**Product: flat-pack wooden hen house with nests and a droppings tray**

**Who and why**
- Families keeping up to four hens in a garden. They want fresh eggs, a safe night house and a quick weekly clean.

**Birds**
- Four hens of up to 2.5 kg, roosting above the level of the nests, each with at least 200 mm of perch.
- Two nests, each at least 300 mm wide and 230 mm deep, each carrying 3.5 kg of hen and bedding.
- A hen doorway of at least 200 x 250 mm, closed and secured from outside at night.
- A way up no steeper than 30° on level ground.
- Night air enters and leaves above the roosting birds.

**Keeper**
- Eggs are collected from outside, without entering the hens' room. Opening takes under 20 N.
- The tray comes right out. With 10 kg of wet litter it draws with under 40 N.
- The whole floor can be swept out.

**Size and mass**
- Ground covered in use: at most 1,050 x 1,600 mm. Height: at most 1,250 mm.
- Assembled and empty: at most 30 kg, so that two people can move it.
- Ships flat: no panel over 1,200 x 800 mm.

**Environment**
- Outdoors all year on grass or paving, in rain, sun and frost. Wood moisture swings by ten points.
- At least 35 mm of air under the house.
- Wet droppings lie in the tray for a week.

**Assembly**
- By the buyer, with a screwdriver and a hammer. No glue and no drilling.

**Volume and making**
- 3,000 a year.
- The maker is a garden-joinery firm with moulding, sawing, routing, turning, pressing and finishing. Its suppliers cover sheet metal, castings, plastics, textiles, board and standard hardware.

# The design

## What four hens and a week of litter ask for

Four hens weigh 10 kg, or 98 N. The nests carry 2 × 3.5 kg = 69 N, and the tray 98 N of litter. These loads are small. Swelling timber, wet droppings and the flat pack will shape the house more than strength does.

Two 300 mm nests, a 9 mm divider, two 16 mm end walls and two 28 mm wall stiles need 697 mm of wall. I take 800 mm, which gives nests 351 mm wide.

## Where things go

| Choice | Taken | Alternative | Why it loses |
|---|---|---|---|
| Nests | Box outside a long wall | Inside the house | 230 mm of nest leaves 398 mm of the 628 mm inside. Two perches at 220 mm centres would then have only 73 mm to a wall or nest |
| Roof | Two 45° slopes | One 15° slope | With the same 787 mm reach its panel is 787 / cos 15° = 815 mm, over the 800 mm limit |
| Walls | Thin boards in grooved frames | 9 mm plywood | A plain 800 x 690 mm wall weighs about 3.0 kg against 2.1 kg, and its edge is too thin for a 3.5 mm screw |
| Hen door | Slides sideways | Lifts | Even for a 250 mm doorway its top rises to about 741 mm, where the roof's underside is at 742 mm |
| Tray bottom | Galvanised steel | 4 mm plywood | Plywood is about 1 kg lighter but soaks up a week of wet |

The ridge runs along the 800 mm length. The nest box hangs on one long wall, the hen door and ramp are on the other, and the tray leaves through a gable. The nests, the hen door and the tray each have a side of their own.

## Boards that can swell

Frames are 28 x 16 mm strip with an 8 x 8 mm groove. Boards are 7.8 mm thick, and most cover 80 mm. Across the grain, spruce moves about 0.3% per point of moisture, so a 77.5 mm face grows 77.5 × 0.003 × 10 = 2.3 mm. Its seam leaves it 2.5 mm. Flat-sawn spruce can move 0.36%, which makes 2.8 mm, so the seam has to grow or the boards be quarter-sawn. A dab of glue at the middle of each end keeps it in place and leaves it free to swell.

The sloping boards of the nest ends are 120 mm high at the tall end and swell 120 × 0.03 = 3.6 mm there. Glued at the middle, half of that and half of the next board's 2.3 mm would make 3.0 mm in a 2.5 mm seam. So they are glued at their lower edge, with 4 mm free in the groove above.

## Legs, corners and the hanging nest box

The gable stiles are 40 mm wide and run on to the ground as legs. The long walls stop 48 mm up and hang on two 3.5 x 40 mm screws a corner. The nest wall is the worst. It carries 69 N of nests, 62 N of tray, about 25 N of hens on the floor and about 80 N of timber, so 236 / 4 ≈ 59 N a screw. At 24 mm deep in spruce, each may carry about 17 × 3.5² × 24 / 28 = 178 N.

The nest ends stand on the sill rail, and each is screwed sideways into a wall stile at two points 320 mm apart. At worst the nest load lies against the outer wall, about 270 mm out, so tipping adds 69 × 270 / 320 / 2 = 29 N to each screw, in shear.

## Roosting above the nests

Hens sleep on the highest place, so the perch tops are at 400 mm and the nest floor at 247 mm. One perch has 732 mm clear between its bearers, or 183 mm a hen, which is too little. Two give 366 mm. A perch is 32 x 24 mm. With all four hens at the middle of one, the stress is 98 × 750 / 4 / 3,072 = 6 MPa, which is low for spruce. Perches and bearers lift out.

Air enters through a slot under the eaves, 338 mm above the perches, and leaves through mesh in the gable peaks.

## Getting the droppings out

The steel pan is 765 x 515 mm, in a wooden frame that slides on a 6 mm plywood floor with a polyethylene face. Kerbs guide it with 2 mm a side. Sloping guides 2 mm above its sides keep it level as it is drawn, and shed droppings into the pan. The tray weighs about 2.5 kg, so on bare plywood, at a friction of 0.4, the pull would be (98 + 25) × 0.4 = 49 N. That is over the target, so the floor has its polyethylene face: at a friction of 0.3 the pull is (98 + 25) × 0.3 = 37 N, to be tested with dirt on it. Past half-way the tray tips against the guides: 450 mm out, the pull is 37 × (1 + 2 × 97 / 300) = 61 N unless the keeper carries the front. It needs a rest outside the gable. The 1 mm sheet adds about 0.4 kg. It sticks with its own adhesive, whose hold through frost and summer heat is to be tested too. Its front edge stands 1 mm above the floor rail, where the tray can catch and lift it on the way in, so that is to be tested as well.

The cleaning door above is 542 x 527 mm. No fixed rail crosses between it and the tray, so once it is open, deep litter comes out and the floor can be swept. A turn button holds it shut.

## Hen door and ramp

The 12 mm plywood door slides 258 mm in two rebated runners. A spring bolt drops into a notch of the lower runner, with the door shut or open. Slots in that runner let litter fall through. The doorway is 240 mm wide and 287 mm high between the runners' lips.

The ramp is 440 mm long and slopes at 25°. It is hinged at the top and its foot lies on the ground. Raised and loose, it could drop on someone who moves the house, so a turn button holds it up. An 18 mm block on the upper runner brings the button out to the ramp's face, which it overlaps by 20 mm.

## Keeping rain out

The roof and nest lid are 4 mm plywood under 1 mm felt, wrapped round the lower edge as a drip. One roof felt runs over the ridge and 115 mm down the other slope, and a wooden cap covers the fold. The lid turns on two hinges 412 mm apart. It weighs about 1.3 kg, so its edge lifts with 13 / 2 ≈ 6 N.

## How 3,000 a year are made

| Pieces | Material | Process | What it asks of the shape |
|---|---|---|---|
| Stiles, rails, legs, rafters, edge battens | Spruce | Moulded and sawn; many drilled in a jig | Constant section, grooves right through |
| Tenoned rails | Spruce | As above, then routed; the floor rail from planed strip | Tenons as thick as the boards |
| Boards | Spruce | Moulded or planed, then sawn; some routed | One tongued profile for most |
| Runners, floor bearers, tray sides, nest sill, ridge cap | Spruce | Moulded and sawn; dirt slots and notches routed | Simple rebates and grooves |
| Perches, bearers, cleats, purlins, laths, guides, stops, tray ends, threshold, lid rail, ramp head, ramp block | Spruce | Planed or bevelled strip, sawn; perch notches routed | Flat faces |
| Hen door, ramp, floors, divider, ridge end plates, roof and lid sheets | Exterior plywood | Sawn; some routed | 4, 6, 9 and 12 mm stock |
| Roof and lid coverings | Roofing felt | Die-cut, folded | Straight folds |
| Tray pan | Galvanised steel, 0.61 mm | Laser-cut, folded | Open corners, sealed later |
| Floor face | Self-adhesive polyethylene, 1 mm | Die-cut | A plain rectangle |
| Knobs, turn buttons | Acacia | Turned; routed | Coves that a round tool can cut |

The wood is stained with water-based stain.

**Bought:** six 44 x 30 mm butt hinges, the spring bolt, welded mesh, wood screws of 3 and 3.5 mm, staples, clout nails, two wave washers and gutter sealant.

## Order of assembly

The factory glues and staples the panels, and fits the doors, runners, mesh and felt. The buyer then:

1. stands up the rear gable, floor and front gable, and screws on both long walls;
2. screws on the nest ends, the nest's outer wall and the nest floor;
3. hangs in the perches and slides in the tray;
4. hinges on the lid and the ramp;
5. screws on the roof panels, nails down the felt lap and screws on the cap.

## Check against the brief

| Target | Verdict |
|---|---|
| Perch 200 mm a hen, above the nests | Met: 366 mm, 153 mm above the nest floor |
| Nests 300 x 230 mm, 3.5 kg each | Met: 351 x 264 mm; load by calculation, at 59 N on screws that may carry 178 N |
| Doorway 200 x 250 mm, secured | Met: 240 x 287 mm, bolted |
| Way up 30° at most | Met: 25° on level ground, with a 38 mm step over the runner's lip at the top |
| Air above the birds | Met: the eave slot is 338 mm above the perches and the mesh is higher, apart from the working gaps round doors |
| Eggs from outside, under 20 N | Met for the lift: about 6 N. The lid's catch must also open under 20 N, which is to be tested |
| Safe night house | **Missed:** the hen door is bolted, but a fox can lift the nest lid |
| Tray comes out, under 40 N with 10 kg | **Missed** past half-way: it comes out, but unless its front is carried, the pull rises from about 37 N to 61 N at 450 mm out, and further beyond. It needs a rest outside the gable, and higher sides to hold 10 kg. Even the 37 N rests on an assumed friction. To be tested with dirt on the floor |
| Whole floor swept | Met, through the cleaning door: its 548 mm opening is as wide as the floor between the kerbs |
| 1,050 x 1,600 mm, 1,250 mm high | Met: 936 x 1,424 mm with the ramp down and the cleaning door shut, 1,117 mm high |
| 30 kg | To be tested: estimated at 27 kg |
| Panels 1,200 x 800 mm | Met: the gable is 1,085 x 628 mm, the long wall 800 x 690 mm |
| Ten points of moisture | **Missed** if the boards are flat-sawn: the 80 mm boards then need 2.8 mm of 2.5 mm, and the sloping boards of the nest ends 120 × 0.036 = 4.3 mm of 4 mm. Both gaps have to grow, or all boards be quarter-sawn. The sloping boards are still to be tested |
| 35 mm of air beneath | Met: 41 mm under the floor rail, 48 mm elsewhere |
| Screwdriver and hammer only | Met: the buyer's screws all have drilled holes, and four clout nails are hammered in |
| Outdoor life, and a week of wet droppings in the tray | To be tested |

Weak spots, all to be settled before release:

- The lid has no stay or catch, so the keeper holds it open. If it slips, it drops on a hand in the nest, and at night a fox can lift it with 6 N, so it needs a stay that locks it open and a catch that keeps it shut. Both have to be worked out: between its battens the lid's edge is 4 mm plywood, too thin for a catch's screws, and the eave stops the lid at 45° above level, so it can't lean open by itself. Only the eave shelters its hinge gap.
- The eave slot is about 12 mm, which a mouse can pass, as it can the gable mesh. Both need a mesh with holes of 6 mm at most.
- The tray sides are only 18 mm high, so litter can spill: 10 kg, even as dense as water, lies 10 / (0.765 × 0.515) = 25 mm deep. The sides must be raised, and the guides with them.
- The cleaning door's hinge screws are 5.5 mm from the stile's edge. A wider leaf would bring them further in.
- Some grooves round the doorways stay open to dirt, and need filling strips like the threshold.
- The thin pan will sag when it is carried full. How far is to be tested.

## What can still drop

The model that follows doesn't yet have the lid's stay and catch. They hold up its release: without them the lid can hurt someone and let a fox in.

design.py (build123d, millimetres) builds the pieces and their assembly, and ends with product, the parts list, where each made piece names the folder of its shop programs. Part 1 of 2:

FILE: design.py
"""Flat-pack hen house: framed board walls, felted gable roof, side nest box and droppings tray."""
from math import cos, radians, sin, tan

from build123d import *


# Mouldings; their sanded edges are drawn sharp
FRAME, THICK, COVER, SEAM = 28, 16, 80, 2.5
LEG = 40  # width of legs and rafters
GROOVE, TENON = 8, 7.5  # grooves are as deep as they are wide
TONGUE, TONGUE_T, FLOAT = 7, 3, SEAM  # each board has room to swell by 3 %
CLEAT, LATH, PLY = 18, 8, 9
FIT, PLAY, GAP = 0.2, 1, 2
BOARD, BACK = GROOVE - FIT, FRAME - GROOVE

# House
LENGTH = 800
WIDTH = 660
GROUND, PEAK, PITCH = 48, 1085, 45
HINGE_RAIL_Z, SILL_Z = 638, 220
CORNER_SCREWS_Z = (125, 661)
FLOOR_SCREWS_X, FLOOR_SCREW_UP = (-300, 0, 300), 6
OPENING = LENGTH - 2 * FRAME

# Butt hinge, 44 x 30
HINGE_L, LEAF_W, LEAF_T, KNUCKLE_R, KNUCKLES = 44, 15, 1.2, 2.4, 5
LEAF_HOLES, LEAF_HOLE_Y, HINGE_GAP = (-17, 17), 10, 3

# Spring bolt, 64 x 26
CASE_L, CASE_W, BARREL_D, BOLT_UP = 64, 26, 8.6, 5
BOLT_D, BOLT_L, THROW, GRIP_Y, GRIP_H, GRIP_D, STEM_D = 6, 46, 16, 20, 11, 7, 3
CASE_HOLES = [(x, y) for x in (-9, 9) for y in (10, 54)]

# Hen door and ramp, behind the far wall
HEN_W, HEN_ROWS, HEAD_ROWS, HEN_LAP = 240, 4, 2, 12
HEN_H = HEN_ROWS * COVER + TONGUE - 2 * GROOVE
WALL_TOP = SILL_Z + HEN_H + HEAD_ROWS * COVER + TONGUE + 2 * BACK  # leaves an air gap under the eaves
HEN_T, TRACK, LIP, RUNNER_D, HEN_TRAVEL, HEN_PLAY = 12, 14, 12, 28, 258, 2.5
DIRT_SLOTS = ((20, 110), (130, 218), (242, 272))  # litter drops through the track; the last slot runs in under the stop
HEN_DOOR_W = HEN_W + 3 * HEN_LAP
POST_X = OPENING / 2 - HEN_W
HEN_DOOR_X = OPENING / 2 + HEN_LAP - HEN_DOOR_W / 2
RUNNER_L, RUNNER_X = HEN_DOOR_W + HEN_TRAVEL + 2 * THICK, HEN_DOOR_X - HEN_TRAVEL / 2
RUNNER_SCREWS, HEN_KNOB_X, BOLT_IN = (-230, 0, 230), 100, 20
HEN_KNOB_UP = 30  # the knob lies between two cleats of the raised ramp
BOLT_X, BOLT_Y = BOLT_IN - HEN_DOOR_W / 2, LIP + GAP - (HEN_H - HEN_PLAY) / 2
NOTCH_W, NOTCH_D = 12, 20  # the bolt still drops in when the door is 5 mm short of either stop
NOTCHES = [BOLT_X + side * (HEN_TRAVEL / 2 - GAP) for side in (-1, 1)]
RAMP_L, RAMP_SLOPE, RAMP_X = 440, 25, POST_X + HEN_W / 2
RAMP_HINGES, RAMP_LIFT = (-70, 70), 114.5  # its foot lies on the ground, and follows it up to 160 mm below the legs
RAMP_Z = (HINGE_GAP + RAMP_L) * sin(radians(RAMP_SLOPE)) + (KNUCKLE_R + PLY) * cos(radians(RAMP_SLOPE))
RAMP_CLEATS, RAMP_STAPLES = (80, 170, 260, 350), (-90, 90)
RAMP_SCREWS = [(x + dx, LEAF_HOLE_Y - HINGE_GAP) for x in RAMP_HINGES for dx in LEAF_HOLES]
RAMP_BUTTON_X = POST_X - 2 * GAP - FRAME / 2  # beside the raised ramp

# Floor
LEDGE_W, LEDGE_H, FLOOR_T, FLOOR_FACE_T, FLOOR_RAIL_H = 20, 7, 6, 1, 20
FLOOR_Z = GROUND + LEDGE_H + FLOOR_T + FLOOR_FACE_T
FLOOR_RAIL_Z = FLOOR_Z - PLAY - FLOOR_RAIL_H

# Perches, well above the nests and over the middle of the tray; they and their bearers lift out
PERCH_W, PERCH_H, PERCH_R, PERCH_TOP, PERCHES_Y = 32, 24, 5, 400, (-110, 110)
BEARER_H, BEARER_SEAT, BEARER_TOE = 48, 36, 4
BEARER_Z = PERCH_TOP - PERCH_H - BEARER_SEAT
PERCH_CLEAT_L, PERCH_CLEAT_IN, PERCH_CLEAT_SCREWS = 90, 16, (20, 50)
PERCH_CLEAT_Z = BEARER_Z + CLEAT - BEARER_TOE - PERCH_CLEAT_L

# Gables
GABLE, GABLE_ROWS = WIDTH - 2 * THICK, 7
GABLE_SPAN = GABLE - 2 * LEG
TIE_Z = GROUND + BACK + GABLE_ROWS * COVER + TONGUE - GROOVE
EAVE_BOARD_Z = TIE_Z + BACK + COVER
EAVE_Z, EAVE_MITRE = PEAK - GABLE / 2 * tan(radians(PITCH)), (90 - PITCH) / 2
RAKE_H = PEAK - (LEG - GROOVE + FLOAT) / cos(radians(PITCH)) - EAVE_BOARD_Z
MESH_SIDE, MESH_PITCH, MESH_WIRE, MESH_IN, STAPLED_WIRES = 250, 12.7, 0.9, 26, (2, 6, 11, 15)
VENT_LATH_L, VENT_SCREW_DOWN, VENT_SCREW_IN = 416, 272, 19
VENT_SCREWS = [(side * (VENT_SCREW_DOWN - VENT_SCREW_IN) * cos(radians(PITCH)), FRAME / 2, -LATH / 2) for side in (-1, 1)]
VENT_LATH_Z = PEAK - (VENT_SCREW_DOWN + VENT_SCREW_IN) * sin(radians(PITCH)) - FRAME / 2

# Tray
TRAY_BAR, TRAY_FRONT_H, TRAY_H, TRAY_OUT = 14, 30, 18, 13
TRAY_KNOBS = (-165, 165)
TRAY_LAP = 8  # of its front over each leg
TRAY_L, TRAY_SPAN, TRAY_SCREW_Z = 766, GABLE_SPAN - 2 * (GAP + TRAY_BAR), 7
PAN_L, PAN_W = TRAY_L - PLAY, TRAY_SPAN - PLAY
PAN_T, PAN_R, HEM_R, HEM, PAN_RELIEF, SEAL = 0.61, 1, 0.5, 4, 3, 10
RIM_W, RIM_Z, KERF_W, KERF_D = 6, 13, 1.5, 7  # the pan's rims lie in a kerf of each side
GUIDE_Z, GUIDE_W, GUIDE_BACK, GUIDE_EDGE, GUIDE_SLOPE = FLOOR_Z + TRAY_H + GAP, 60, 3.5, 6, 25
GUIDE_SCREWS = [(x, LEG / 2) for x in (-240, 240)]
KNOB_D, KNOB_H, KNOB_FOOT, KNOB_NECK = 22, 20, 14, 10
KNOB_HEAD, KNOB_SLOPE, KNOB_CROWN_R, KNOB_RIM_R, KNOB_COVE_R = 11.5, 3, 12, 4, 2.5

# Cleaning door; it reaches down to the tray, so that no rail scrapes the litter off once it is open
DOOR_Z, DOOR_ROWS = FLOOR_Z + TRAY_FRONT_H + 2 * GAP, 6
DOOR_W, DOOR_H = GABLE_SPAN - 3 * GAP, DOOR_ROWS * COVER + TONGUE + 2 * BACK  # twice the gap at its free edge
DOOR_HINGES, DOOR_AXIS = (90, DOOR_H - 90), GABLE_SPAN / 2 + 2.5
DOOR_KNOB_IN, DOOR_OPEN = 11, 181.5
BUTTON_L, BUTTON_W, BUTTON_IN, BUTTON_Z, WASHER_D, WASHER_T = 76, 16, 26, 460, 7, 0.5
STOP_L, STOPS_Z, STOP_STAPLES = 140, (185, 540), (-45, 45)

# Roof and lid
SHEET, FELT = 4, 1
WRAP, LID_RAIL_T, PURLIN, PURLINS, PURLIN_SCREW = 20, 20, 25, (100, 400), 17
ROOF_L, ROOF_RUN = 924, 540
RIDGE_LAP, RIDGE_FELT_R, TACKS = 115, 2, (-360, -120, 120, 360)  # the near felt runs on down the far slope
PURLIN_STAPLES, BATTEN_STAPLES, LID_STAPLES = (-330, -110, 110, 330), (40, 270, 500), (50, 320)
CAP_W, CAP_T, CAP_END, CAP_STAPLE = 32, 6, 6, 20
CAP_SCREW_IN, CAP_SCREW_DOWN = 5, 24
BATTEN_TOP = (SHEET + FELT + FRAME) / 2
LID_RUN, LID_SLOPE, LID_OPEN, LID_BATTEN_GAP = 352, 23, 68, 9
LID_HINGES = (-206, 206)
LID_Y, LID_Z, LID_DROP = WIDTH / 2 + KNUCKLE_R, HINGE_RAIL_Z - 2, KNUCKLE_R + FELT + SHEET
LID_SCREWS = [(x + dx, LEAF_HOLE_Y - HINGE_GAP) for x in LID_HINGES for dx in LEAF_HOLES]

# Nest box. It is built on the wall: each end is screwed to its stile, then draws up to the outer wall
NEST_OUT, NEST_ROWS = 280, 3
NEST_W, NEST_H, END_L = OPENING - 2 * THICK, NEST_ROWS * COVER + TONGUE + 2 * BACK, NEST_OUT + THICK
END_BACK_H = LID_Z - SILL_Z - LID_DROP / cos(radians(LID_SLOPE)) + (THICK + KNUCKLE_R) * tan(radians(LID_SLOPE))
END_FRONT_H = END_BACK_H - END_L * tan(radians(LID_SLOPE))
FRONT_MITRE, BACK_MITRE = (90 - LID_SLOPE) / 2, (90 + LID_SLOPE) / 2
RAKE_FREE = 4  # the sloping board is glued at its lower edge and swells up into this room
NEST_SCREWS, HANG_SCREWS, CLEAT_SCREWS = (60, 230), (50, 370), (-280, 0, 280)
NEST_FLOOR_W, NEST_FLOOR_SCREWS, NEST_SILL_H, NEST_SILL_GROOVE, HOUSING = 269, (-180, 180), 70, 6, 3
DIVIDER_L, DIVIDER_H, DIVIDER_R = 260, 200, 30

# Fasteners: countersunk wood screws of two gauges, staples and felt tacks
BIG, SMALL = 3.5, 3
PILOT, CLEAR = {BIG: 2.5, SMALL: 2}, {BIG: 3.8, SMALL: 3.2}
LONG_SCREW, FRAME_SCREW, SHORT_SCREW, KNOB_SCREW, SMALL_SCREW, HINGE_SCREW = 50, 40, 30, 25, 20, 12
CROWN, STAPLE_L, STAPLE_W, STAPLE_T = 10.6, 14, 1.25, 0.5  # flat-wire staple, type 140
NARROW_CROWN, LONG_STAPLE, LONG_STAPLE_T = 5.7, 22, 1  # type 90
TACK_D, TACK_L, TACK_HEAD_D, TACK_HEAD_T = 2.5, 20, 9, 0.8
MITRE_STAPLES, TENON_STAPLES = (8, 15.5), (9, 19)

PX, NX, PY, NY, PZ, NZ = (1, 0, 0), (-1, 0, 0), (0, 1, 0), (0, -1, 0), (0, 0, 1), (0, 0, -1)


# Sections of the mouldings, as (y, z); every strip runs along x with its grain
def mirrored(half):
    return half + [(y, -z) for y, z in reversed(half)]


def plain_section(width, thick):
    return mirrored([(0, -thick / 2), (width, -thick / 2)])


def frame_section(width=FRAME, thick=THICK, slot=GROOVE, twin=False):
    """Grooved in the edge at y = width; a twin is grooved in both edges."""
    second = [(GROOVE, -slot / 2), (0, -slot / 2)] if twin else []
    return mirrored(second + [(0, -thick / 2), (width, -thick / 2), (width, -slot / 2), (width - GROOVE, -slot / 2)])


def board_section(face=COVER - SEAM, tongue=True):
    """Groove below, tongue above."""
    top = [(face, (FIT - TONGUE_T) / 2), (COVER + TONGUE - FLOAT, (FIT - TONGUE_T) / 2)] if tongue else []
    return mirrored([(TONGUE, -TONGUE_T / 2), (0, -TONGUE_T / 2), (0, -BOARD / 2), (face, -BOARD / 2)] + top)


def rebated_section(width, height, step_y, step_z):
    return [(0, 0), (width, 0), (width, step_z), (step_y, step_z), (step_y, height), (0, height)]


def housed_section(width, thick, low, high, deep):
    """Grooved in its upper face, from y = low to high."""
    face = thick / 2
    return [(0, -face), (width, -face), (width, face), (high, face), (high, face - deep), (low, face - deep), (low, face), (0, face)]


EDGE_SECTION = frame_section(THICK, FRAME, SHEET + FELT + FIT)
RUNNER_SECTION = [(0, 0), (FRAME, 0), (FRAME, TRACK), (FRAME + LIP, TRACK), (FRAME + LIP, RUNNER_D), (0, RUNNER_D)]
SILL_BOARD_SECTION = board_section(SILL_Z - GROUND - 2 * BACK - COVER - FLOAT, tongue=False)
FLOOR_BEARER_SECTION = rebated_section(LEG + LEDGE_W, GUIDE_Z - GROUND, LEG, LEDGE_H)
GUIDE_SECTION = [(-GUIDE_BACK, 0), (GUIDE_W, 0), (GUIDE_W, GUIDE_EDGE),
                 (-GUIDE_BACK, GUIDE_EDGE + (GUIDE_W + GUIDE_BACK) * tan(radians(GUIDE_SLOPE)))]
PERCH_BEARER_SECTION = [(0, CLEAT / 2), (0, CLEAT / 2 - BEARER_TOE), (CLEAT - BEARER_TOE, -CLEAT / 2), (BEARER_H, -CLEAT / 2), (BEARER_H, CLEAT / 2)]
CAP_SECTION = rebated_section(CAP_W, CAP_W, CAP_T, CAP_T)
NEST_SILL_SECTION = housed_section(NEST_SILL_H, THICK, CLEAT - FIT / 2, CLEAT + PLY + FIT / 2, NEST_SILL_GROOVE)
TRAY_SIDE_SECTION = housed_section(TRAY_H, TRAY_BAR, RIM_Z - KERF_W / 2, RIM_Z + KERF_W / 2, KERF_D)


# Features that many pieces share
def strip(section, start, end, start_mitre=0, end_mitre=0):
    with BuildPart() as piece:
        with BuildSketch(Plane.YZ.offset(start)):
            Polygon(*section, align=None)
        extrude(amount=end - start, dir=PX)
        if start_mitre:
            split(bisect_by=Plane((start, 0, 0), z_dir=(1, -tan(radians(start_mitre)), 0)))
        if end_mitre:
            split(bisect_by=Plane((end, 0, 0), z_dir=(-1, -tan(radians(end_mitre)), 0)))
    return piece.part


def centred(section, length, mitre=0):
    return strip(section, -length / 2, length / 2, mitre, mitre)


def board(span, section=board_section()):
    """Lies in the grooves of two stiles that stand a span apart."""
    return centred(section, span + 2 * (GROOVE - PLAY))


def tenoned(span, section=frame_section()):
    with BuildPart() as rail:
        add(centred(section, span + 2 * TENON))
        with Locations(*[(x * (span / 2 + TENON), FRAME / 2, z * THICK / 2) for x in (-1, 1) for z in (-1, 1)]):
            Box(2 * TENON, FRAME, THICK - BOARD, mode=Mode.SUBTRACT)
    return rail.part


def facing(way, points):
    return [Plane(point, z_dir=way).location for point in points]


def pilots(gauge, reach, way, points):
    """Pilot holes, a little deeper than the screw reaches."""
    with Locations(*facing(way, points)):
        Hole(PILOT[gauge] / 2, reach + PLAY)


def countersunk(gauge, way, points):
    with Locations(*facing(way, points)):
        CounterSinkHole(CLEAR[gauge] / 2, gauge, counter_sink_angle=90)


def either_hand(points):
    """Screw holes through a frame strip, countersunk in both faces so that it serves left and right."""
    countersunk(BIG, PZ, [(x, y, THICK / 2) for x, y in points])
    countersunk(BIG, NZ, [(x, y, -THICK / 2) for x, y in points])


# Long walls
def make_wall_stile():
    with BuildPart() as stile:
        add(strip(frame_section(), 0, WALL_TOP - GROUND, 45, 45))
        either_hand([(z - GROUND, THICK / 2) for z in CORNER_SCREWS_Z])
        pilots(BIG, FRAME_SCREW - THICK - GROOVE, PY, [(SILL_Z - GROUND + h, BACK, 0) for h in HANG_SCREWS])
    return stile.part


def make_bottom_rail():
    with BuildPart() as rail:
        add(make_top_rail())
        countersunk(BIG, PZ, [(x, FLOOR_SCREW_UP, THICK / 2) for x in FLOOR_SCREWS_X])
    return rail.part


def make_top_rail():
    return centred(frame_section(), LENGTH, 45)


def make_hinge_rail():
    with BuildPart() as rail:
        add(tenoned(OPENING))
        up = LID_Z + LEAF_HOLE_Y - HINGE_RAIL_Z
        pilots(SMALL, HINGE_SCREW - LEAF_T, PZ, [(x, up, THICK / 2) for x, _ in LID_SCREWS])
    return rail.part


def make_sill_rail():
    return tenoned(OPENING)


def make_doorway_rail():
    """Sill and head of the hen doorway."""
    with BuildPart() as rail:
        add(tenoned(OPENING, frame_section(twin=True)))
        countersunk(BIG, NZ, [(RUNNER_X + x, FRAME / 2, -THICK / 2) for x in RUNNER_SCREWS])
    return rail.part


def make_door_post():
    return tenoned(HEN_H)


def make_threshold():
    """Fills the groove of the sill across the doorway."""
    return centred(plain_section(GROOVE, BOARD), HEN_W - FIT)


def make_wall_board():
    return board(OPENING)


def make_sill_board():
    return board(OPENING, SILL_BOARD_SECTION)


def make_top_board():
    return board(OPENING, plain_section(WALL_TOP - HINGE_RAIL_Z - 2 * BACK - FLOAT, BOARD))


def make_short_board():
    return board(OPENING - HEN_W - FRAME)


# Hen door and ramp
def make_upper_runner():
    with BuildPart() as runner:
        add(centred(RUNNER_SECTION, RUNNER_L))
        pilots(BIG, SHORT_SCREW - THICK, NZ, [(x, FRAME / 2, 0) for x in RUNNER_SCREWS])
    return runner.part


def make_lower_runner():
    with BuildPart() as runner:
        add(make_upper_runner())
        up = RAMP_Z + LEAF_HOLE_Y - SILL_Z + FRAME
        pilots(SMALL, HINGE_SCREW - LEAF_T, PZ, [(RAMP_X - RUNNER_X + x, up, RUNNER_D) for x, _ in RAMP_SCREWS])
        for start, end in DIRT_SLOTS:
            with Locations((start, 0, 0)):
                Box(end - start, FRAME, TRACK, align=Align.MIN, mode=Mode.SUBTRACT)
        with BuildSketch(), Locations(*[(x, FRAME + LIP) for x in NOTCHES]):
            SlotOverall(2 * NOTCH_D, NOTCH_W, rotation=90)
        extrude(amount=RUNNER_D, mode=Mode.SUBTRACT)
    return runner.part


def make_runner_stop():
    return centred(plain_section(THICK, TRACK), HEN_H)


def make_hen_door():
    with BuildPart() as door:
        Box(HEN_DOOR_W, HEN_H - HEN_PLAY, HEN_T)
        countersunk(SMALL, NZ, [(HEN_KNOB_X, HEN_KNOB_UP, -HEN_T / 2)])
        with Locations(*[(BOLT_X + x, BOLT_Y + y) for x, y in CASE_HOLES]):
            Hole(PILOT[SMALL] / 2)
    return door.part


def make_ramp():
    with BuildPart() as ramp:
        Box(RAMP_L, HEN_W, PLY, align=(Align.MIN, Align.CENTER, Align.MIN))
        with Locations(*[(down, across) for across, down in RAMP_SCREWS]):
            Hole(CLEAR[SMALL] / 2)
    return ramp.part


def make_ramp_cleat():
    return centred(plain_section(THICK, LATH), HEN_W)


def make_ramp_head():
    """Takes the hinge screws beneath the deck; it is the same strip as the lid rail."""
    with BuildPart() as head:
        Box(HEN_W, FRAME, LID_RAIL_T, align=(Align.CENTER, Align.MIN, Align.MAX))
        pilots(SMALL, KNOB_SCREW - LEAF_T - PLY, PZ, RAMP_SCREWS)
    return head.part


def make_ramp_block():
    """Brings the turn button out to the face of the raised ramp; it is the same strip as the perch cleats."""
    with BuildPart() as block:
        add(centred(plain_section(FRAME, CLEAT), FRAME))
        pilots(SMALL, SMALL_SCREW - LATH, PZ, [(0, FRAME / 2, CLEAT / 2)])
    return block.part


def make_leg():
    with BuildPart() as leg:
        add(strip(frame_section(LEG), 0, EAVE_Z, 0, EAVE_MITRE))
        pilots(BIG, FRAME_SCREW - THICK, NY, [(z, 0, 0) for z in CORNER_SCREWS_Z])
        either_hand([(PERCH_CLEAT_Z + h, PERCH_CLEAT_IN) for h in PERCH_CLEAT_SCREWS])
    return leg.part


def make_hinge_leg():
    with BuildPart() as leg:
        add(make_leg())
        across = GABLE / 2 - DOOR_AXIS - LEAF_HOLE_Y
        pilots(SMALL, HINGE_SCREW - LEAF_T, PZ, [(DOOR_Z + h + d, across, THICK / 2) for h in DOOR_HINGES for d in LEAF_HOLES])
    return leg.part


def make_latch_leg():
    with BuildPart() as leg:
        add(make_leg())
        pilots(SMALL, SMALL_SCREW - LATH, NZ, [(BUTTON_Z, BUTTON_IN, -THICK / 2)])
    return leg.part

def make_rafter():
    with BuildPart() as rafter:
        add(strip(frame_section(LEG), 0, GABLE / 2 / cos(radians(PITCH)), PITCH, EAVE_MITRE))
        either_hand([(s, PURLIN_SCREW) for s in PURLINS])
        with Locations((VENT_SCREW_DOWN, VENT_SCREW_IN)):
            Hole(PILOT[SMALL] / 2)
    return rafter.part


def make_gable_rail():
    return tenoned(GABLE_SPAN)


def make_floor_rail():
    """Ties the front legs together beneath the tray."""
    return tenoned(GABLE_SPAN, plain_section(FLOOR_RAIL_H, THICK))


def make_tie_rail():
    return tenoned(GABLE_SPAN, frame_section(twin=True))


def make_gable_board():
    return board(GABLE_SPAN)


def make_eave_board():
    with BuildPart() as piece:
        add(make_gable_board())
        for side in (-1, 1):
            split(bisect_by=Plane((0, RAKE_H, 0), z_dir=(side * tan(radians(PITCH)), -1, 0)))
    return piece.part


def make_peak_board():
    return centred(board_section(), 2 * (RAKE_H - COVER) / tan(radians(PITCH)), 90 - PITCH)


def make_vent_mesh():
    with BuildPart() as mesh:
        with BuildSketch():
            wires = int(MESH_SIDE / MESH_PITCH)
            with GridLocations(MESH_PITCH, 0, wires, 1, align=Align.MIN):
                Rectangle(MESH_WIRE, MESH_SIDE, align=Align.MIN)
            with GridLocations(0, MESH_PITCH, 1, wires, align=Align.MIN):
                Rectangle(MESH_SIDE, MESH_WIRE, align=Align.MIN)
            Polygon((0, 0), (MESH_SIDE, 0), (0, MESH_SIDE), align=None, mode=Mode.INTERSECT)
        extrude(amount=MESH_WIRE)
    return mesh.part


def make_vent_lath():
    """Traps the lower edge of the mesh behind the peak board and covers its cut wires."""
    with BuildPart() as lath:
        add(centred(plain_section(FRAME, LATH), VENT_LATH_L, PITCH))
        countersunk(SMALL, NZ, VENT_SCREWS)
    return lath.part

# Cleaning door
def make_hinge_stile():
    with BuildPart() as stile:
        add(strip(frame_section(), 0, DOOR_H, 45, 45))
        across = GABLE_SPAN / 2 - GAP - DOOR_AXIS + LEAF_HOLE_Y
        pilots(SMALL, HINGE_SCREW - LEAF_T, PZ, [(h + d, across, THICK / 2) for h in DOOR_HINGES for d in LEAF_HOLES])
    return stile.part


def make_knob_stile():
    with BuildPart() as stile:
        add(strip(frame_section(), 0, DOOR_H, 45, 45))
        countersunk(SMALL, PZ, [(DOOR_H / 2, DOOR_KNOB_IN, THICK / 2)])
    return stile.part


def make_door_rail():
    return centred(frame_section(), DOOR_W, 45)


def make_door_board():
    return board(DOOR_W - 2 * FRAME)


def make_door_stop():
    return centred(plain_section(FRAME, LATH), STOP_L)


def make_turn_button():
    with BuildPart() as button:
        with BuildSketch():
            SlotOverall(BUTTON_L, BUTTON_W)
        extrude(amount=LATH)
        countersunk(SMALL, PZ, [(0, 0, LATH)])
    return button.part


def knob_outline():
    """From the crown to the foot, as (radius, height): a domed head on a waisted neck."""
    rim, neck, foot, under = KNOB_D / 2, KNOB_NECK / 2, KNOB_FOOT / 2, KNOB_H - KNOB_HEAD
    with BuildLine() as outline:
        FilletPolyline((0, KNOB_H), (rim / 2, KNOB_H), (rim, KNOB_H - KNOB_SLOPE), (rim, under + KNOB_SLOPE), (neck, under),
                       (neck, KNOB_SLOPE), (foot, 0), radius=(KNOB_CROWN_R, KNOB_RIM_R, KNOB_RIM_R, KNOB_COVE_R, KNOB_COVE_R))
    return outline.wire()


def make_knob():
    with BuildPart() as knob:
        with BuildSketch(Plane.XZ):
            with BuildLine():
                add(knob_outline())
                Polyline((KNOB_FOOT / 2, 0), (0, 0), (0, KNOB_H))
            make_face()
        revolve(axis=Axis.Z)
        pilots(SMALL, KNOB_SCREW - HEN_T, NZ, [(0, 0, 0)])
    return knob.part


def make_floor_bearer():
    with BuildPart() as bearer:
        add(centred(FLOOR_BEARER_SECTION, LENGTH - 2 * THICK))
        pilots(BIG, FRAME_SCREW - THICK, NY, [(x, 0, FLOOR_SCREW_UP) for x in FLOOR_SCREWS_X])
        countersunk(BIG, NZ, GUIDE_SCREWS)
    return bearer.part


def make_tray_guide():
    """Holds the tray down as it is drawn, and sheds droppings over its side into the pan."""
    with BuildPart() as guide:
        add(centred(GUIDE_SECTION, OPENING - 2 * PLAY))
        pilots(BIG, LONG_SCREW + GROUND - GUIDE_Z, NZ, GUIDE_SCREWS)
    return guide.part


def make_floor():
    with BuildPart() as floor:
        Box(LENGTH - 2 * THICK - PLAY, GABLE_SPAN - PLAY, FLOOR_T)
    return floor.part


def make_floor_face():
    """The tray slides on it."""
    with BuildPart() as sheet:
        Box(LENGTH - 2 * THICK - PLAY, GABLE_SPAN - PLAY, FLOOR_FACE_T)
    return sheet.part


def make_tray_pan():
    """Side walls with outward rims, end walls with inward hems."""
    side, end, low, top = (PAN_W - PAN_T) / 2, (PAN_L - PAN_T) / 2, PAN_T / 2, TRAY_H - HEM_R - PAN_T
    with BuildPart() as pan:
        with BuildSketch(Plane.YZ):
            with BuildLine():
                FilletPolyline((0, low), (side, low), (side, RIM_Z), (PAN_W / 2 + RIM_W, RIM_Z), radius=PAN_R + low)
            trace(line_width=PAN_T)
            mirror(about=Plane.YZ)
        extrude(amount=PAN_L / 2 - PAN_RELIEF, both=True)
        with BuildSketch(Plane.XZ):
            with BuildLine():
                FilletPolyline((0, low), (end, low), (end, top), radius=PAN_R + low)
                hem = JernArc((end, top), (0, 1), HEM_R + low, 180)
                PolarLine(hem @ 1, HEM, -90)
            trace(line_width=PAN_T)
            mirror(about=Plane.YZ)
        extrude(amount=PAN_W / 2 - PAN_RELIEF, both=True)
    return pan.part


def make_tray_side():
    with BuildPart() as side:
        add(centred(TRAY_SIDE_SECTION, TRAY_L))
        for end in (-1, 1):
            pilots(BIG, FRAME_SCREW - TRAY_BAR, (end, 0, 0), [(end * TRAY_L / 2, TRAY_SCREW_Z, 0)])
    return side.part


def tray_end(height, length):
    with BuildPart() as bar:
        add(centred(plain_section(height, TRAY_BAR), length))
        countersunk(BIG, PZ, [(side * (TRAY_SPAN + TRAY_BAR) / 2, TRAY_SCREW_Z, TRAY_BAR / 2) for side in (-1, 1)])
    return bar.part


def make_tray_back():
    return tray_end(TRAY_H, TRAY_SPAN + 2 * TRAY_BAR)


def make_tray_front():
    with BuildPart() as front:
        add(tray_end(TRAY_FRONT_H, GABLE_SPAN + 2 * TRAY_LAP))
        countersunk(SMALL, NZ, [(x, TRAY_FRONT_H / 2, -TRAY_BAR / 2) for x in TRAY_KNOBS])
    return front.part


def make_perch_cleat():
    """Its top slopes down toward the leg, so that weight draws the bearer against the gable."""
    with BuildPart() as cleat:
        add(strip(plain_section(CLEAT, FRAME), 0, PERCH_CLEAT_L, 0, 45))
        pilots(BIG, SHORT_SCREW - THICK, PY, [(h, CLEAT, 0) for h in PERCH_CLEAT_SCREWS])
    return cleat.part


def make_perch_bearer():
    with BuildPart() as bearer:
        add(centred(PERCH_BEARER_SECTION, GABLE - 2 * GAP))
        with Locations(*[(x, BEARER_SEAT) for x in PERCHES_Y]):
            Box(PERCH_W + PLAY, PERCH_H, CLEAT, align=(Align.CENTER, Align.MIN, Align.CENTER), mode=Mode.SUBTRACT)
    return bearer.part


def make_perch():
    with BuildPart() as perch:
        with BuildSketch(Plane.YZ):
            RectangleRounded(PERCH_W, PERCH_H, PERCH_R)
        extrude(amount=LENGTH / 2 - THICK - PLAY, both=True)
    return perch.part


# Nest box
def make_nest_stile():
    with BuildPart() as stile:
        add(strip(frame_section(), 0, NEST_H, 45, 45))
        pilots(BIG, SHORT_SCREW - THICK, NY, [(h, 0, 0) for h in NEST_SCREWS])
    return stile.part


def make_nest_top_rail():
    return centred(frame_section(), NEST_W, 45)


def make_nest_bottom_rail():
    with BuildPart() as rail:
        add(make_nest_top_rail())
        pilots(BIG, SHORT_SCREW - CLEAT, NZ, [(x, CLEAT / 2, -THICK / 2) for x in CLEAT_SCREWS])
    return rail.part


def make_nest_board():
    return board(NEST_W - 2 * FRAME)


def make_front_upright():
    with BuildPart() as upright:
        add(strip(frame_section(), 0, END_FRONT_H, 45, FRONT_MITRE))
        either_hand([(h, THICK / 2) for h in NEST_SCREWS])
    return upright.part


def make_back_upright():
    with BuildPart() as upright:
        add(strip(frame_section(), 0, END_BACK_H, 45, BACK_MITRE))
        either_hand([(h, THICK / 2) for h in HANG_SCREWS])
    return upright.part


def make_end_rail():
    return centred(frame_section(), END_L, 45)


def make_rake_rail():
    return strip(frame_section(), 0, END_L / cos(radians(LID_SLOPE)), FRONT_MITRE, BACK_MITRE)


def make_end_board():
    return board(END_L - 2 * FRAME)


def make_rake_board():
    middle = (END_BACK_H + END_FRONT_H) / 2 - BACK / cos(radians(LID_SLOPE)) - RAKE_FREE - FLOAT / 2 - BACK - NEST_ROWS * COVER
    with BuildPart() as piece:
        add(board(END_L - 2 * FRAME, board_section(2 * COVER, tongue=False)))
        split(bisect_by=Plane((0, middle, 0), z_dir=(-tan(radians(LID_SLOPE)), -1, 0)))
    return piece.part


# Inside the nest box
def make_nest_cleat():
    with BuildPart() as cleat:
        add(centred(plain_section(CLEAT, CLEAT), NEST_W - 2 * PLAY))
        countersunk(BIG, NZ, [(x, CLEAT / 2, -CLEAT / 2) for x in CLEAT_SCREWS])
        pilots(SMALL, SMALL_SCREW - PLY, PY, [(x, CLEAT, 0) for x in NEST_FLOOR_SCREWS])
    return cleat.part


def make_nest_floor():
    with BuildPart() as floor:
        Box(NEST_W - 2 * PLAY, NEST_FLOOR_W, PLY, align=(Align.CENTER, Align.MAX, Align.MIN))
        with Locations((0, 0, PLY)):
            Box(PLY + FIT, NEST_FLOOR_W, 2 * HOUSING, align=(Align.CENTER, Align.MAX, Align.CENTER), mode=Mode.SUBTRACT)
        countersunk(SMALL, PZ, [(x, THICK + CLEAT / 2 - NEST_OUT - NEST_SILL_GROOVE, PLY) for x in NEST_FLOOR_SCREWS])
    return floor.part


def make_nest_sill():
    return centred(NEST_SILL_SECTION, NEST_W - 2 * PLAY)


def make_divider():
    with BuildPart() as divider:
        with BuildSketch() as outline:
            Rectangle(DIVIDER_L, DIVIDER_H, align=Align.MIN)
            fillet(outline.vertices().group_by(Axis.Y)[-1], DIVIDER_R)
        extrude(amount=PLY / 2, both=True)
    return divider.part


# Roof and lid: y runs down the slope from the top edge of the sheet
def sheet_width(length):
    return length - 2 * (THICK - GROOVE + PLAY / 2)


def wrap_width(length):
    return length - 2 * (THICK + PLAY / 2)


def roofing_sheet(length, run):
    with BuildPart() as sheet:
        Box(sheet_width(length), run, SHEET, align=(Align.CENTER, Align.MIN, Align.MIN))
    return sheet.part


def roofing_felt(length, run):
    """Lies on the sheet and wraps round its lower edge; the flap beneath fits between the battens."""
    with BuildPart() as felt:
        with BuildSketch(Plane.YZ):
            with BuildLine():
                top = Line((0, SHEET + FELT / 2), (run, SHEET + FELT / 2))
                JernArc(top @ 1, top % 1, (SHEET + FELT) / 2, -180)
            trace(line_width=FELT)
        extrude(amount=sheet_width(length) / 2, both=True)
        with Locations((0, run, 0)):
            Box(wrap_width(length), WRAP, FELT, align=(Align.CENTER, Align.MAX, Align.MAX))
    return felt.part


def make_roof_sheet():
    return roofing_sheet(ROOF_L, ROOF_RUN)


def make_roof_felt():
    return roofing_felt(ROOF_L, ROOF_RUN)


def make_ridge_felt():
    """Covers the near slope, and folds over the ridge onto the felt of the far one."""
    top, over = SHEET + FELT / 2, -SHEET - 1.5 * FELT
    with BuildPart() as felt:
        add(make_roof_felt())
        with BuildSketch(Plane.YZ):
            with BuildLine():
                FilletPolyline((0, top), (over, top), (over, -RIDGE_LAP), radius=RIDGE_FELT_R + FELT / 2)
            trace(line_width=FELT)
        extrude(amount=wrap_width(ROOF_L) / 2, both=True)
    return felt.part


def roof_batten(top):
    """Cut plumb at the ridge; top is the side of z that faces the sky."""
    slope, middle = tan(radians(PITCH)), (SHEET + FELT) / 2
    with BuildPart() as batten:
        add(strip(EDGE_SECTION, -FRAME, ROOF_RUN))
        split(bisect_by=Plane((0, 0, -top * middle), z_dir=(1, 0, top * slope)))
        down = CAP_SCREW_DOWN - (BATTEN_TOP + CAP_T) * slope
        pilots(SMALL, SMALL_SCREW - CAP_T, (0, 0, top), [(down, CAP_SCREW_IN, top * FRAME / 2)])
    return batten.part


def make_left_batten():
    return roof_batten(1)


def make_right_batten():
    return roof_batten(-1)


def make_purlin():
    with BuildPart() as purlin:
        Box(LENGTH - 2 * THICK, PURLIN, PURLIN, align=(Align.CENTER, Align.CENTER, Align.MAX))
        for side in (-1, 1):
            pilots(BIG, LONG_SCREW - THICK, (side, 0, 0), [(side * (LENGTH / 2 - THICK), 0, -PURLIN_SCREW)])
    return purlin.part


def make_ridge_cap():
    ends = (CAP_SCREW_IN - ROOF_L / 2, ROOF_L / 2 - CAP_SCREW_IN)
    with BuildPart() as cap:
        add(centred(CAP_SECTION, ROOF_L + 2 * CAP_END))
        countersunk(SMALL, NZ, [(x, CAP_SCREW_DOWN, 0) for x in ends])
        countersunk(SMALL, NY, [(x, 0, CAP_SCREW_DOWN) for x in ends])
    return cap.part


def make_ridge_end():
    with BuildPart() as plate:
        Box(CAP_W - CAP_T, CAP_W - CAP_T, CAP_END)
    return plate.part


def make_lid_sheet():
    with BuildPart() as sheet:
        add(roofing_sheet(LENGTH, LID_RUN))
        with Locations(*LID_SCREWS):
            Hole(CLEAR[SMALL] / 2)
    return sheet.part


def make_lid_felt():
    with BuildPart() as felt:
        add(roofing_felt(LENGTH, LID_RUN))
        with Locations(*LID_SCREWS):
            Hole(CLEAR[SMALL] / 2)
    return felt.part


def make_lid_batten():
    return strip(EDGE_SECTION, LID_BATTEN_GAP, LID_RUN)


def make_lid_rail():
    with BuildPart() as rail:
        Box(NEST_W - 4 * GAP, FRAME, LID_RAIL_T, align=(Align.CENTER, Align.MIN, Align.MAX))
        pilots(SMALL, SMALL_SCREW - LEAF_T - FELT - SHEET, PZ, LID_SCREWS)
    return rail.part


# Bought parts
def make_hinge_leaf(pinned):
    """One leaf about its pin, along x; the pinned leaf has three of the five knuckles."""
    pitch, pin = HINGE_L / KNUCKLES, KNUCKLE_R - LEAF_T
    with BuildPart() as leaf:
        with Locations((0, LEAF_W, -KNUCKLE_R)):
            Box(HINGE_L, LEAF_W - KNUCKLE_R - FIT, LEAF_T, align=(Align.CENTER, Align.MAX, Align.MIN))
        with GridLocations(2 * pitch, 0, KNUCKLES // 2 + pinned, 1):
            Cylinder(KNUCKLE_R, pitch - FIT, rotation=(0, 90, 0))
            with Locations((0, 0, -KNUCKLE_R)):
                Box(pitch - FIT, LEAF_W, LEAF_T, align=(Align.CENTER, Align.MIN, Align.MIN))
        if pinned:
            Cylinder(pin - FIT / 4, HINGE_L, rotation=(0, 90, 0))
        else:
            Cylinder(pin, HINGE_L, rotation=(0, 90, 0), mode=Mode.SUBTRACT)
        countersunk(SMALL, PZ, [(x, LEAF_HOLE_Y, SMALL / 2 - KNUCKLE_R) for x in LEAF_HOLES])
    return leaf.part


def make_bolt_case():
    """Stands on its open end, along y; the spring is in the closed one."""
    upright = dict(rotation=(-90, 0, 0), align=(Align.CENTER, Align.CENTER, Align.MIN))
    with BuildPart() as case:
        Box(CASE_W, CASE_L, LEAF_T, align=(Align.CENTER, Align.MIN, Align.MIN))
        with Locations((0, 0, BOLT_UP)):
            Cylinder(BARREL_D / 2, CASE_L, **upright)
            Cylinder((BOLT_D + FIT) / 2, BOLT_L + PLAY, **upright, mode=Mode.SUBTRACT)
        with BuildSketch(Plane.XY.offset(BOLT_UP)), Locations((0, GRIP_Y + THROW / 2)):
            SlotOverall(THROW + STEM_D, STEM_D + FIT, rotation=90)
        extrude(amount=BARREL_D, mode=Mode.SUBTRACT)
        countersunk(SMALL, PZ, [(x, y, SMALL / 2) for x, y in CASE_HOLES])
    return case.part


def make_bolt():
    with BuildPart() as bolt:
        with Locations((0, BOLT_L / 2 - THROW, BOLT_UP)):
            Cylinder(BOLT_D / 2, BOLT_L, rotation=(90, 0, 0))
        chamfer(bolt.edges().sort_by(Axis.Y)[0], PLAY)
        with Locations((0, GRIP_Y, BOLT_UP)):
            Cylinder(STEM_D / 2, GRIP_H, align=(Align.CENTER, Align.CENTER, Align.MIN))
        with Locations((0, GRIP_Y, BOLT_UP + GRIP_H)):
            Sphere(GRIP_D / 2)
    return bolt.part


def make_corner_seal():
    """A fillet of sealant that closes a corner of the pan."""
    with BuildPart() as seal:
        with BuildSketch():
            Polygon((0, 0), (SEAL, 0), (0, SEAL), align=None)
        extrude(amount=RIM_Z - GAP)
        fillet(seal.edges().group_by(Axis.Z)[0].sort_by(SortBy.LENGTH)[:2], PAN_R)
    return seal.part


def make_wood_screw(d, length):
    with BuildPart() as screw:
        with BuildSketch(Plane.XZ):
            Polygon((0, 0), (0, -length), (0.1, -length), (d / 2, 1.2 * d - length), (d / 2, -d / 2), (d, 0), align=None)
        revolve(axis=Axis.Z)
        with BuildSketch():
            Rectangle(d, d / 4)
            Rectangle(d / 4, d)
        extrude(amount=-d / 3, mode=Mode.SUBTRACT)
    return screw.part


def make_wave_washer():
    with BuildPart() as washer:
        with BuildSketch():
            Circle(WASHER_D / 2)
            Circle(CLEAR[SMALL] / 2, mode=Mode.SUBTRACT)
        extrude(amount=WASHER_T)
    return washer.part


def make_staple(crown, length, wire):
    with BuildPart() as staple:
        with BuildSketch(Plane.XZ):
            with Locations((0, wire)):
                Rectangle(crown, length + wire, align=(Align.CENTER, Align.MAX))
            Rectangle(crown - 2 * wire, length, align=(Align.CENTER, Align.MAX), mode=Mode.SUBTRACT)
        extrude(amount=STAPLE_W / 2, both=True)
    return staple.part


def make_felt_tack():
    with BuildPart() as tack:
        Cylinder(TACK_HEAD_D / 2, TACK_HEAD_T, align=(Align.CENTER, Align.CENTER, Align.MIN))
        Cylinder(TACK_D / 2, TACK_L, align=(Align.CENTER, Align.CENTER, Align.MAX))
        chamfer(tack.edges().sort_by(Axis.Z)[0], PLAY)
    return tack.part


# Places. In a panel x runs across, y up and z outward from the middle of its thickness.
def at(x=0, y=0, z=0, turn=0):
    return Location((x, y, z), turn)


def rows(y, count=1, x=0):
    return [at(x, y + FLOAT / 2 + row * COVER) for row in range(count)]


def mitre_staples(x, y, heading, mitre):
    return [at(x, y, THICK / 2, heading) * at(d * tan(radians(mitre)), d, 0, -mitre) for d in MITRE_STAPLES]

def corner_staples(width, low, high):
    corners = ((-width / 2, low), (width / 2, low), (width / 2, high), (-width / 2, high))
    return [place for k, (x, y) in enumerate(corners) for place in mitre_staples(x, y, 90 * k, 45)]


def tenon_staples(span, *heights):
    return [at(side * span / 2, y + d, THICK / 2) for y in heights for side in (-1, 1) for d in TENON_STAPLES]


def batten_staples(length, spots):
    """Driven from beneath, through both lips of each batten and the sheet between them."""
    return [at(side * (length / 2 - THICK + GROOVE / 2), s, BATTEN_TOP - FRAME, 90) * Rot(Y=180) for side in (-1, 1) for s in spots]


def on(panels, places):
    return [panel * place for panel in panels for place in places]


if __name__ == "__main__":
    FLIP, ABOUT, FACE = Rot(Y=180), Rot(Z=180), THICK / 2
    HANDS, SIDES, OTHER_FACE = (Location(), FLIP), (Location(), ABOUT), at(z=-THICK) * FLIP
    near = Plane((0, FACE - WIDTH / 2, 0), PX, NY).location
    front = Plane((FACE - LENGTH / 2, 0, 0), NY, NX).location
    far, rear = ABOUT * near, ABOUT * front
    walls, gables = (near, far), (front, rear)
    nest = near * at(0, SILL_Z, NEST_OUT)
    ends = [Plane((side * (OPENING / 2 - FACE), -GABLE / 2, SILL_Z), NY, NX).location for side in (-1, 1)]
    door = front * at(GAP / 2, DOOR_Z)
    rafters = on(gables, [hand * at(0, PEAK, 0, 180 + PITCH) for hand in HANDS])
    meshes = on(gables, [FLIP * at(0, PEAK - MESH_IN / cos(radians(PITCH)), FACE, 180 + PITCH)])
    vent_laths = on(gables, [at(0, VENT_LATH_Z, -FACE - MESH_WIRE - LATH / 2)])
    door_stops = [front * FLIP * at(GABLE_SPAN / 2 + FRAME / 2, z, FACE + LATH / 2, 90) for z in STOPS_Z]
    button = front * at(BUTTON_IN - GABLE / 2, BUTTON_Z, FACE + WASHER_T)
    door_knob = door * at(DOOR_KNOB_IN - DOOR_W / 2, DOOR_H / 2, FACE)
    hen_door = far * at(HEN_DOOR_X, SILL_Z + (HEN_H - HEN_PLAY) / 2, FACE + TRACK / 2)

    hen_knob, bolt = hen_door * at(HEN_KNOB_X, HEN_KNOB_UP, HEN_T / 2), hen_door * at(BOLT_X, BOLT_Y, HEN_T / 2)
    runners = (far * at(RUNNER_X, SILL_Z - FRAME, FACE), far * at(RUNNER_X, SILL_Z + HEN_H + FRAME, FACE, 180))
    ramp_axis = at(-RAMP_X, WIDTH / 2 + RUNNER_D + KNUCKLE_R, RAMP_Z) * Rot(X=-RAMP_SLOPE)
    ramp_head = ramp_axis * at(0, HINGE_GAP, -KNUCKLE_R - PLY)
    ramp = ramp_head * Rot(Z=90)
    ramp_cleats = [ramp * at(s, 0, PLY + LATH / 2, 90) for s in RAMP_CLEATS]
    ramp_block = far * at(RAMP_BUTTON_X, SILL_Z + HEN_H, FACE + RUNNER_D + CLEAT / 2)
    ramp_button = ramp_block * at(0, FRAME / 2, CLEAT / 2 + WASHER_T, 90)
    floor_bearers = [side * at(0, -GABLE / 2, GROUND) for side in SIDES]
    perch_cleats = on(gables, [Plane((side * (GABLE / 2 - PERCH_CLEAT_IN), PERCH_CLEAT_Z, -FACE - CLEAT), PY, PX).location for side in (-1, 1)])
    nest_cleat = nest * at(0, 0, -FACE - CLEAT / 2)
    tray = at(TRAY_L / 2 - LENGTH / 2 - TRAY_OUT, 0, FLOOR_Z)
    tray_front, tray_back = (tray * side * Plane((-(TRAY_L + TRAY_BAR) / 2, 0, 0), NY, NX).location for side in SIDES)
    pan_corners = [tray * at(x * (PAN_L / 2 - PAN_T), y * (PAN_W / 2 - PAN_T), PAN_T, 90 * k)
                   for k, (x, y) in enumerate(((-1, -1), (1, -1), (1, 1), (-1, 1)))]
    tray_knobs = [tray_front * at(x, TRAY_FRONT_H / 2, TRAY_BAR / 2) for x in TRAY_KNOBS]
    lid_axis = at(0, -LID_Y, LID_Z, 180) * Rot(X=-LID_SLOPE)
    lid = lid_axis * at(0, HINGE_GAP, -LID_DROP)
    roofs = [at(0, 0, PEAK, turn) * Rot(X=-PITCH) for turn in (180, 0)]
    in_groove = at(0, 0, (SHEET + FELT) / 2)
    cap = at(0, 0, PEAK + (BATTEN_TOP + CAP_T) / cos(radians(PITCH))) * Rot(X=-90 - PITCH)
    wall_leaves = [near * at(x, LID_Z, FACE + KNUCKLE_R) for x in LID_HINGES]
    lid_leaves = [lid_axis * at(-x) for x in LID_HINGES]
    leg_leaves, door_leaves = ([front * at(DOOR_AXIS, DOOR_Z + h, FACE + KNUCKLE_R, turn) for h in DOOR_HINGES] for turn in (-90, 90))
    runner_leaves = [far * at(RAMP_X + x, RAMP_Z, FACE + RUNNER_D + KNUCKLE_R) for x in RAMP_HINGES]
    ramp_leaves = [ramp_axis * at(-x) for x in RAMP_HINGES]

    # Fasteners by the job that they do; each is driven against its own z
    leaf_screws = [at(x, LEAF_HOLE_Y, SMALL / 2 - KNUCKLE_R) for x in LEAF_HOLES]
    gable_staples = (mitre_staples(0, PEAK, 180 + PITCH, PITCH) + mitre_staples(-GABLE / 2, EAVE_Z, 270, EAVE_MITRE)
                     + mitre_staples(GABLE / 2, EAVE_Z, 180 - PITCH, EAVE_MITRE))
    edge = MESH_WIRE + STAPLE_W / 2  # the mesh is stapled just inside its edge wires, where the rafters are solid
    mesh_staples = [place for s in (wire * MESH_PITCH + CROWN / 2 - STAPLE_T for wire in STAPLED_WIRES)
                    for place in (at(s, edge, MESH_WIRE), at(edge, s, MESH_WIRE, 90))]
    purlin_staples = [at(x, s, SHEET - LONG_STAPLE_T) for x in PURLIN_STAPLES for s in PURLINS]
    end_staples = (mitre_staples(END_L, 0, 90, 45) + mitre_staples(END_L, END_FRONT_H, 180 - LID_SLOPE, FRONT_MITRE)
                   + on(mitre_staples(0, 0, 0, 45) + mitre_staples(0, END_BACK_H, 270, BACK_MITRE), [OTHER_FACE]))
    tray_screws = [at(side * (TRAY_SPAN + TRAY_BAR) / 2, TRAY_SCREW_Z, TRAY_BAR / 2) for side in (-1, 1)]
    cleat_screws = facing(PY, [(h, CLEAT + THICK, 0) for h in PERCH_CLEAT_SCREWS])
    cap_staples = [side * (ROOF_L + CAP_END) / 2 for side in (-1, 1)]
    cap_screws = [(side * (ROOF_L / 2 - CAP_SCREW_IN), CAP_SCREW_DOWN) for side in (-1, 1)]
    fasteners = {
        "Frame screw": {
            "corners": on(walls, [at(side * (LENGTH / 2 - FACE), z, FACE) for side in (-1, 1) for z in CORNER_SCREWS_Z]),
            "floor": on(walls, [at(x, GROUND + FLOOR_SCREW_UP, FACE) for x in FLOOR_SCREWS_X]),
            "nest box": [end * at(FACE, h) * hand * at(z=FACE) for end, hand in zip(ends, HANDS[::-1]) for h in HANG_SCREWS],
            "tray front": on([tray_front], tray_screws),
            "tray back": on([tray_back], tray_screws)},
        "Long screw": {
            "roof": on(gables, [at(side * (s - PURLIN_SCREW) * cos(radians(PITCH)), PEAK - (s + PURLIN_SCREW) * sin(radians(PITCH)), FACE)
                                for side in (-1, 1) for s in PURLINS]),
            "guides": on(floor_bearers, facing(NZ, GUIDE_SCREWS))},
        "Short screw": {
            "nest ends": [end * at(END_L - FACE, h) * hand * at(z=FACE) for end, hand in zip(ends, HANDS) for h in NEST_SCREWS],
            "nest cleat": [nest_cleat * at(x, CLEAT / 2, -CLEAT / 2) * FLIP for x in CLEAT_SCREWS],
            "front cleats": on(perch_cleats[:2], cleat_screws),
            "rear cleats": on(perch_cleats[2:], cleat_screws),
            "runners": on(runners, [at(x, FRAME / 2, -THICK) * FLIP for x in RUNNER_SCREWS])},
        "Knob screw": {
            "tray knobs": on(tray_knobs, [at(z=-TRAY_BAR) * FLIP]),
            "door knob": [door_knob * at(z=-THICK) * FLIP],
            "hen knob": [hen_knob * at(z=-HEN_T) * FLIP],
            "ramp leaves": on(ramp_leaves, leaf_screws)},
        "Small screw": {
            "button": [button * at(z=LATH)],
            "ramp button": [ramp_button * at(z=LATH)],
            "nest floor": on([nest_cleat], facing(PY, [(x, CLEAT + PLY, 0) for x in NEST_FLOOR_SCREWS])),
            "lid leaves": on(lid_leaves, leaf_screws),
            "front lath": on(vent_laths[:1], facing(NZ, VENT_SCREWS)),
            "rear lath": on(vent_laths[1:], facing(NZ, VENT_SCREWS)),
            "cap": on([cap], facing(NZ, [(x, s, 0) for x, s in cap_screws]) + facing(NY, [(x, 0, s) for x, s in cap_screws]))},
        "Hinge screw": {
            "wall leaves": on(wall_leaves, leaf_screws),
            "leg leaves": on(leg_leaves, leaf_screws),
            "door leaves": on(door_leaves, leaf_screws),
            "runner leaves": on(runner_leaves, leaf_screws),
            "bolt case": [bolt * at(x, y, SMALL / 2) for x, y in CASE_HOLES]},
        "Staple": {
            "near wall": on([near], corner_staples(LENGTH, GROUND, WALL_TOP) + tenon_staples(OPENING, SILL_Z - FRAME, HINGE_RAIL_Z)),
            "far wall": on([far], corner_staples(LENGTH, GROUND, WALL_TOP))
                        + on([far * FLIP], tenon_staples(OPENING, SILL_Z - FRAME, SILL_Z + HEN_H)),
            "front gable": on([front], gable_staples + tenon_staples(GABLE_SPAN, FLOOR_RAIL_Z + (FLOOR_RAIL_H - FRAME) / 2))
                           + on([front * FLIP], tenon_staples(GABLE_SPAN, TIE_Z)),
            "rear gable": on([rear], gable_staples + tenon_staples(GABLE_SPAN, GROUND, TIE_Z)),
            "front mesh": on(meshes[:1], mesh_staples),
            "rear mesh": on(meshes[1:], mesh_staples),
            "door stops": on(door_stops, [at(x, FRAME / 6, LATH / 2) for x in STOP_STAPLES]),
            "door": on([door], corner_staples(DOOR_W, 0, DOOR_H)),
            "nest wall": on([nest], corner_staples(NEST_W, 0, NEST_H)),
            "left end": on(ends[:1], end_staples),
            "right end": on(ends[1:], on(end_staples, [OTHER_FACE])),
            "ramp cleats": on(ramp_cleats, [at(x, FACE, LATH / 2) for x in RAMP_STAPLES]),
            "ridge ends": [cap * Plane(point, along, way).location for x in cap_staples
                           for point, along, way in (((x, CAP_STAPLE, 0), PY, NZ), ((x, 0, CAP_STAPLE), PZ, NY))]},
        "Long staple": {
            "lid battens": on([lid], batten_staples(LENGTH, LID_STAPLES)),
            **{f"roof {k} rails": on([roof], purlin_staples) for k, roof in enumerate(roofs, 1)},
            **{f"roof {k} battens": on([roof], batten_staples(ROOF_L, BATTEN_STAPLES)) for k, roof in enumerate(roofs, 1)}},
        "Felt tack": {
            "ridge lap": [roofs[1] * at(x, PURLINS[0], SHEET + 2 * FELT) for x in TACKS]}}

    def put(piece, places):
        return [place * piece for place in places]

    def all_of(name):
        return [place for places in fasteners[name].values() for place in places]

    assembly = Compound(children=[
        *put(make_wall_stile(), on(walls, [hand * at(LENGTH / 2, GROUND, 0, 90) for hand in HANDS])),  # Wall stile
        *put(make_bottom_rail(), on(walls, [at(0, GROUND)])),  # Bottom rail
        *put(make_top_rail(), on(walls, [at(0, WALL_TOP, 0, 180)])),  # Top rail
        near * at(0, HINGE_RAIL_Z) * make_hinge_rail(),  # Hinge rail-1
        near * at(0, SILL_Z, 0, 180) * make_sill_rail(),  # Sill rail-1
        *put(make_doorway_rail(), [far * at(0, z) for z in (SILL_Z - FRAME, SILL_Z + HEN_H)]),  # Doorway rail
        far * at(RAMP_X, SILL_Z - GROOVE) * make_threshold(),  # Threshold-1
        far * at(POST_X, SILL_Z + HEN_H / 2, 0, 90) * make_door_post(),  # Door post-1
        *put(make_wall_board(), on(walls, rows(GROUND + BACK)) + on([far], rows(SILL_Z + HEN_H + BACK, HEAD_ROWS))),  # Wall board
        *put(make_sill_board(), on(walls, rows(GROUND + BACK + COVER))),  # Sill board
        *put(make_top_board(), on([near], rows(HINGE_RAIL_Z + BACK))),  # Top board
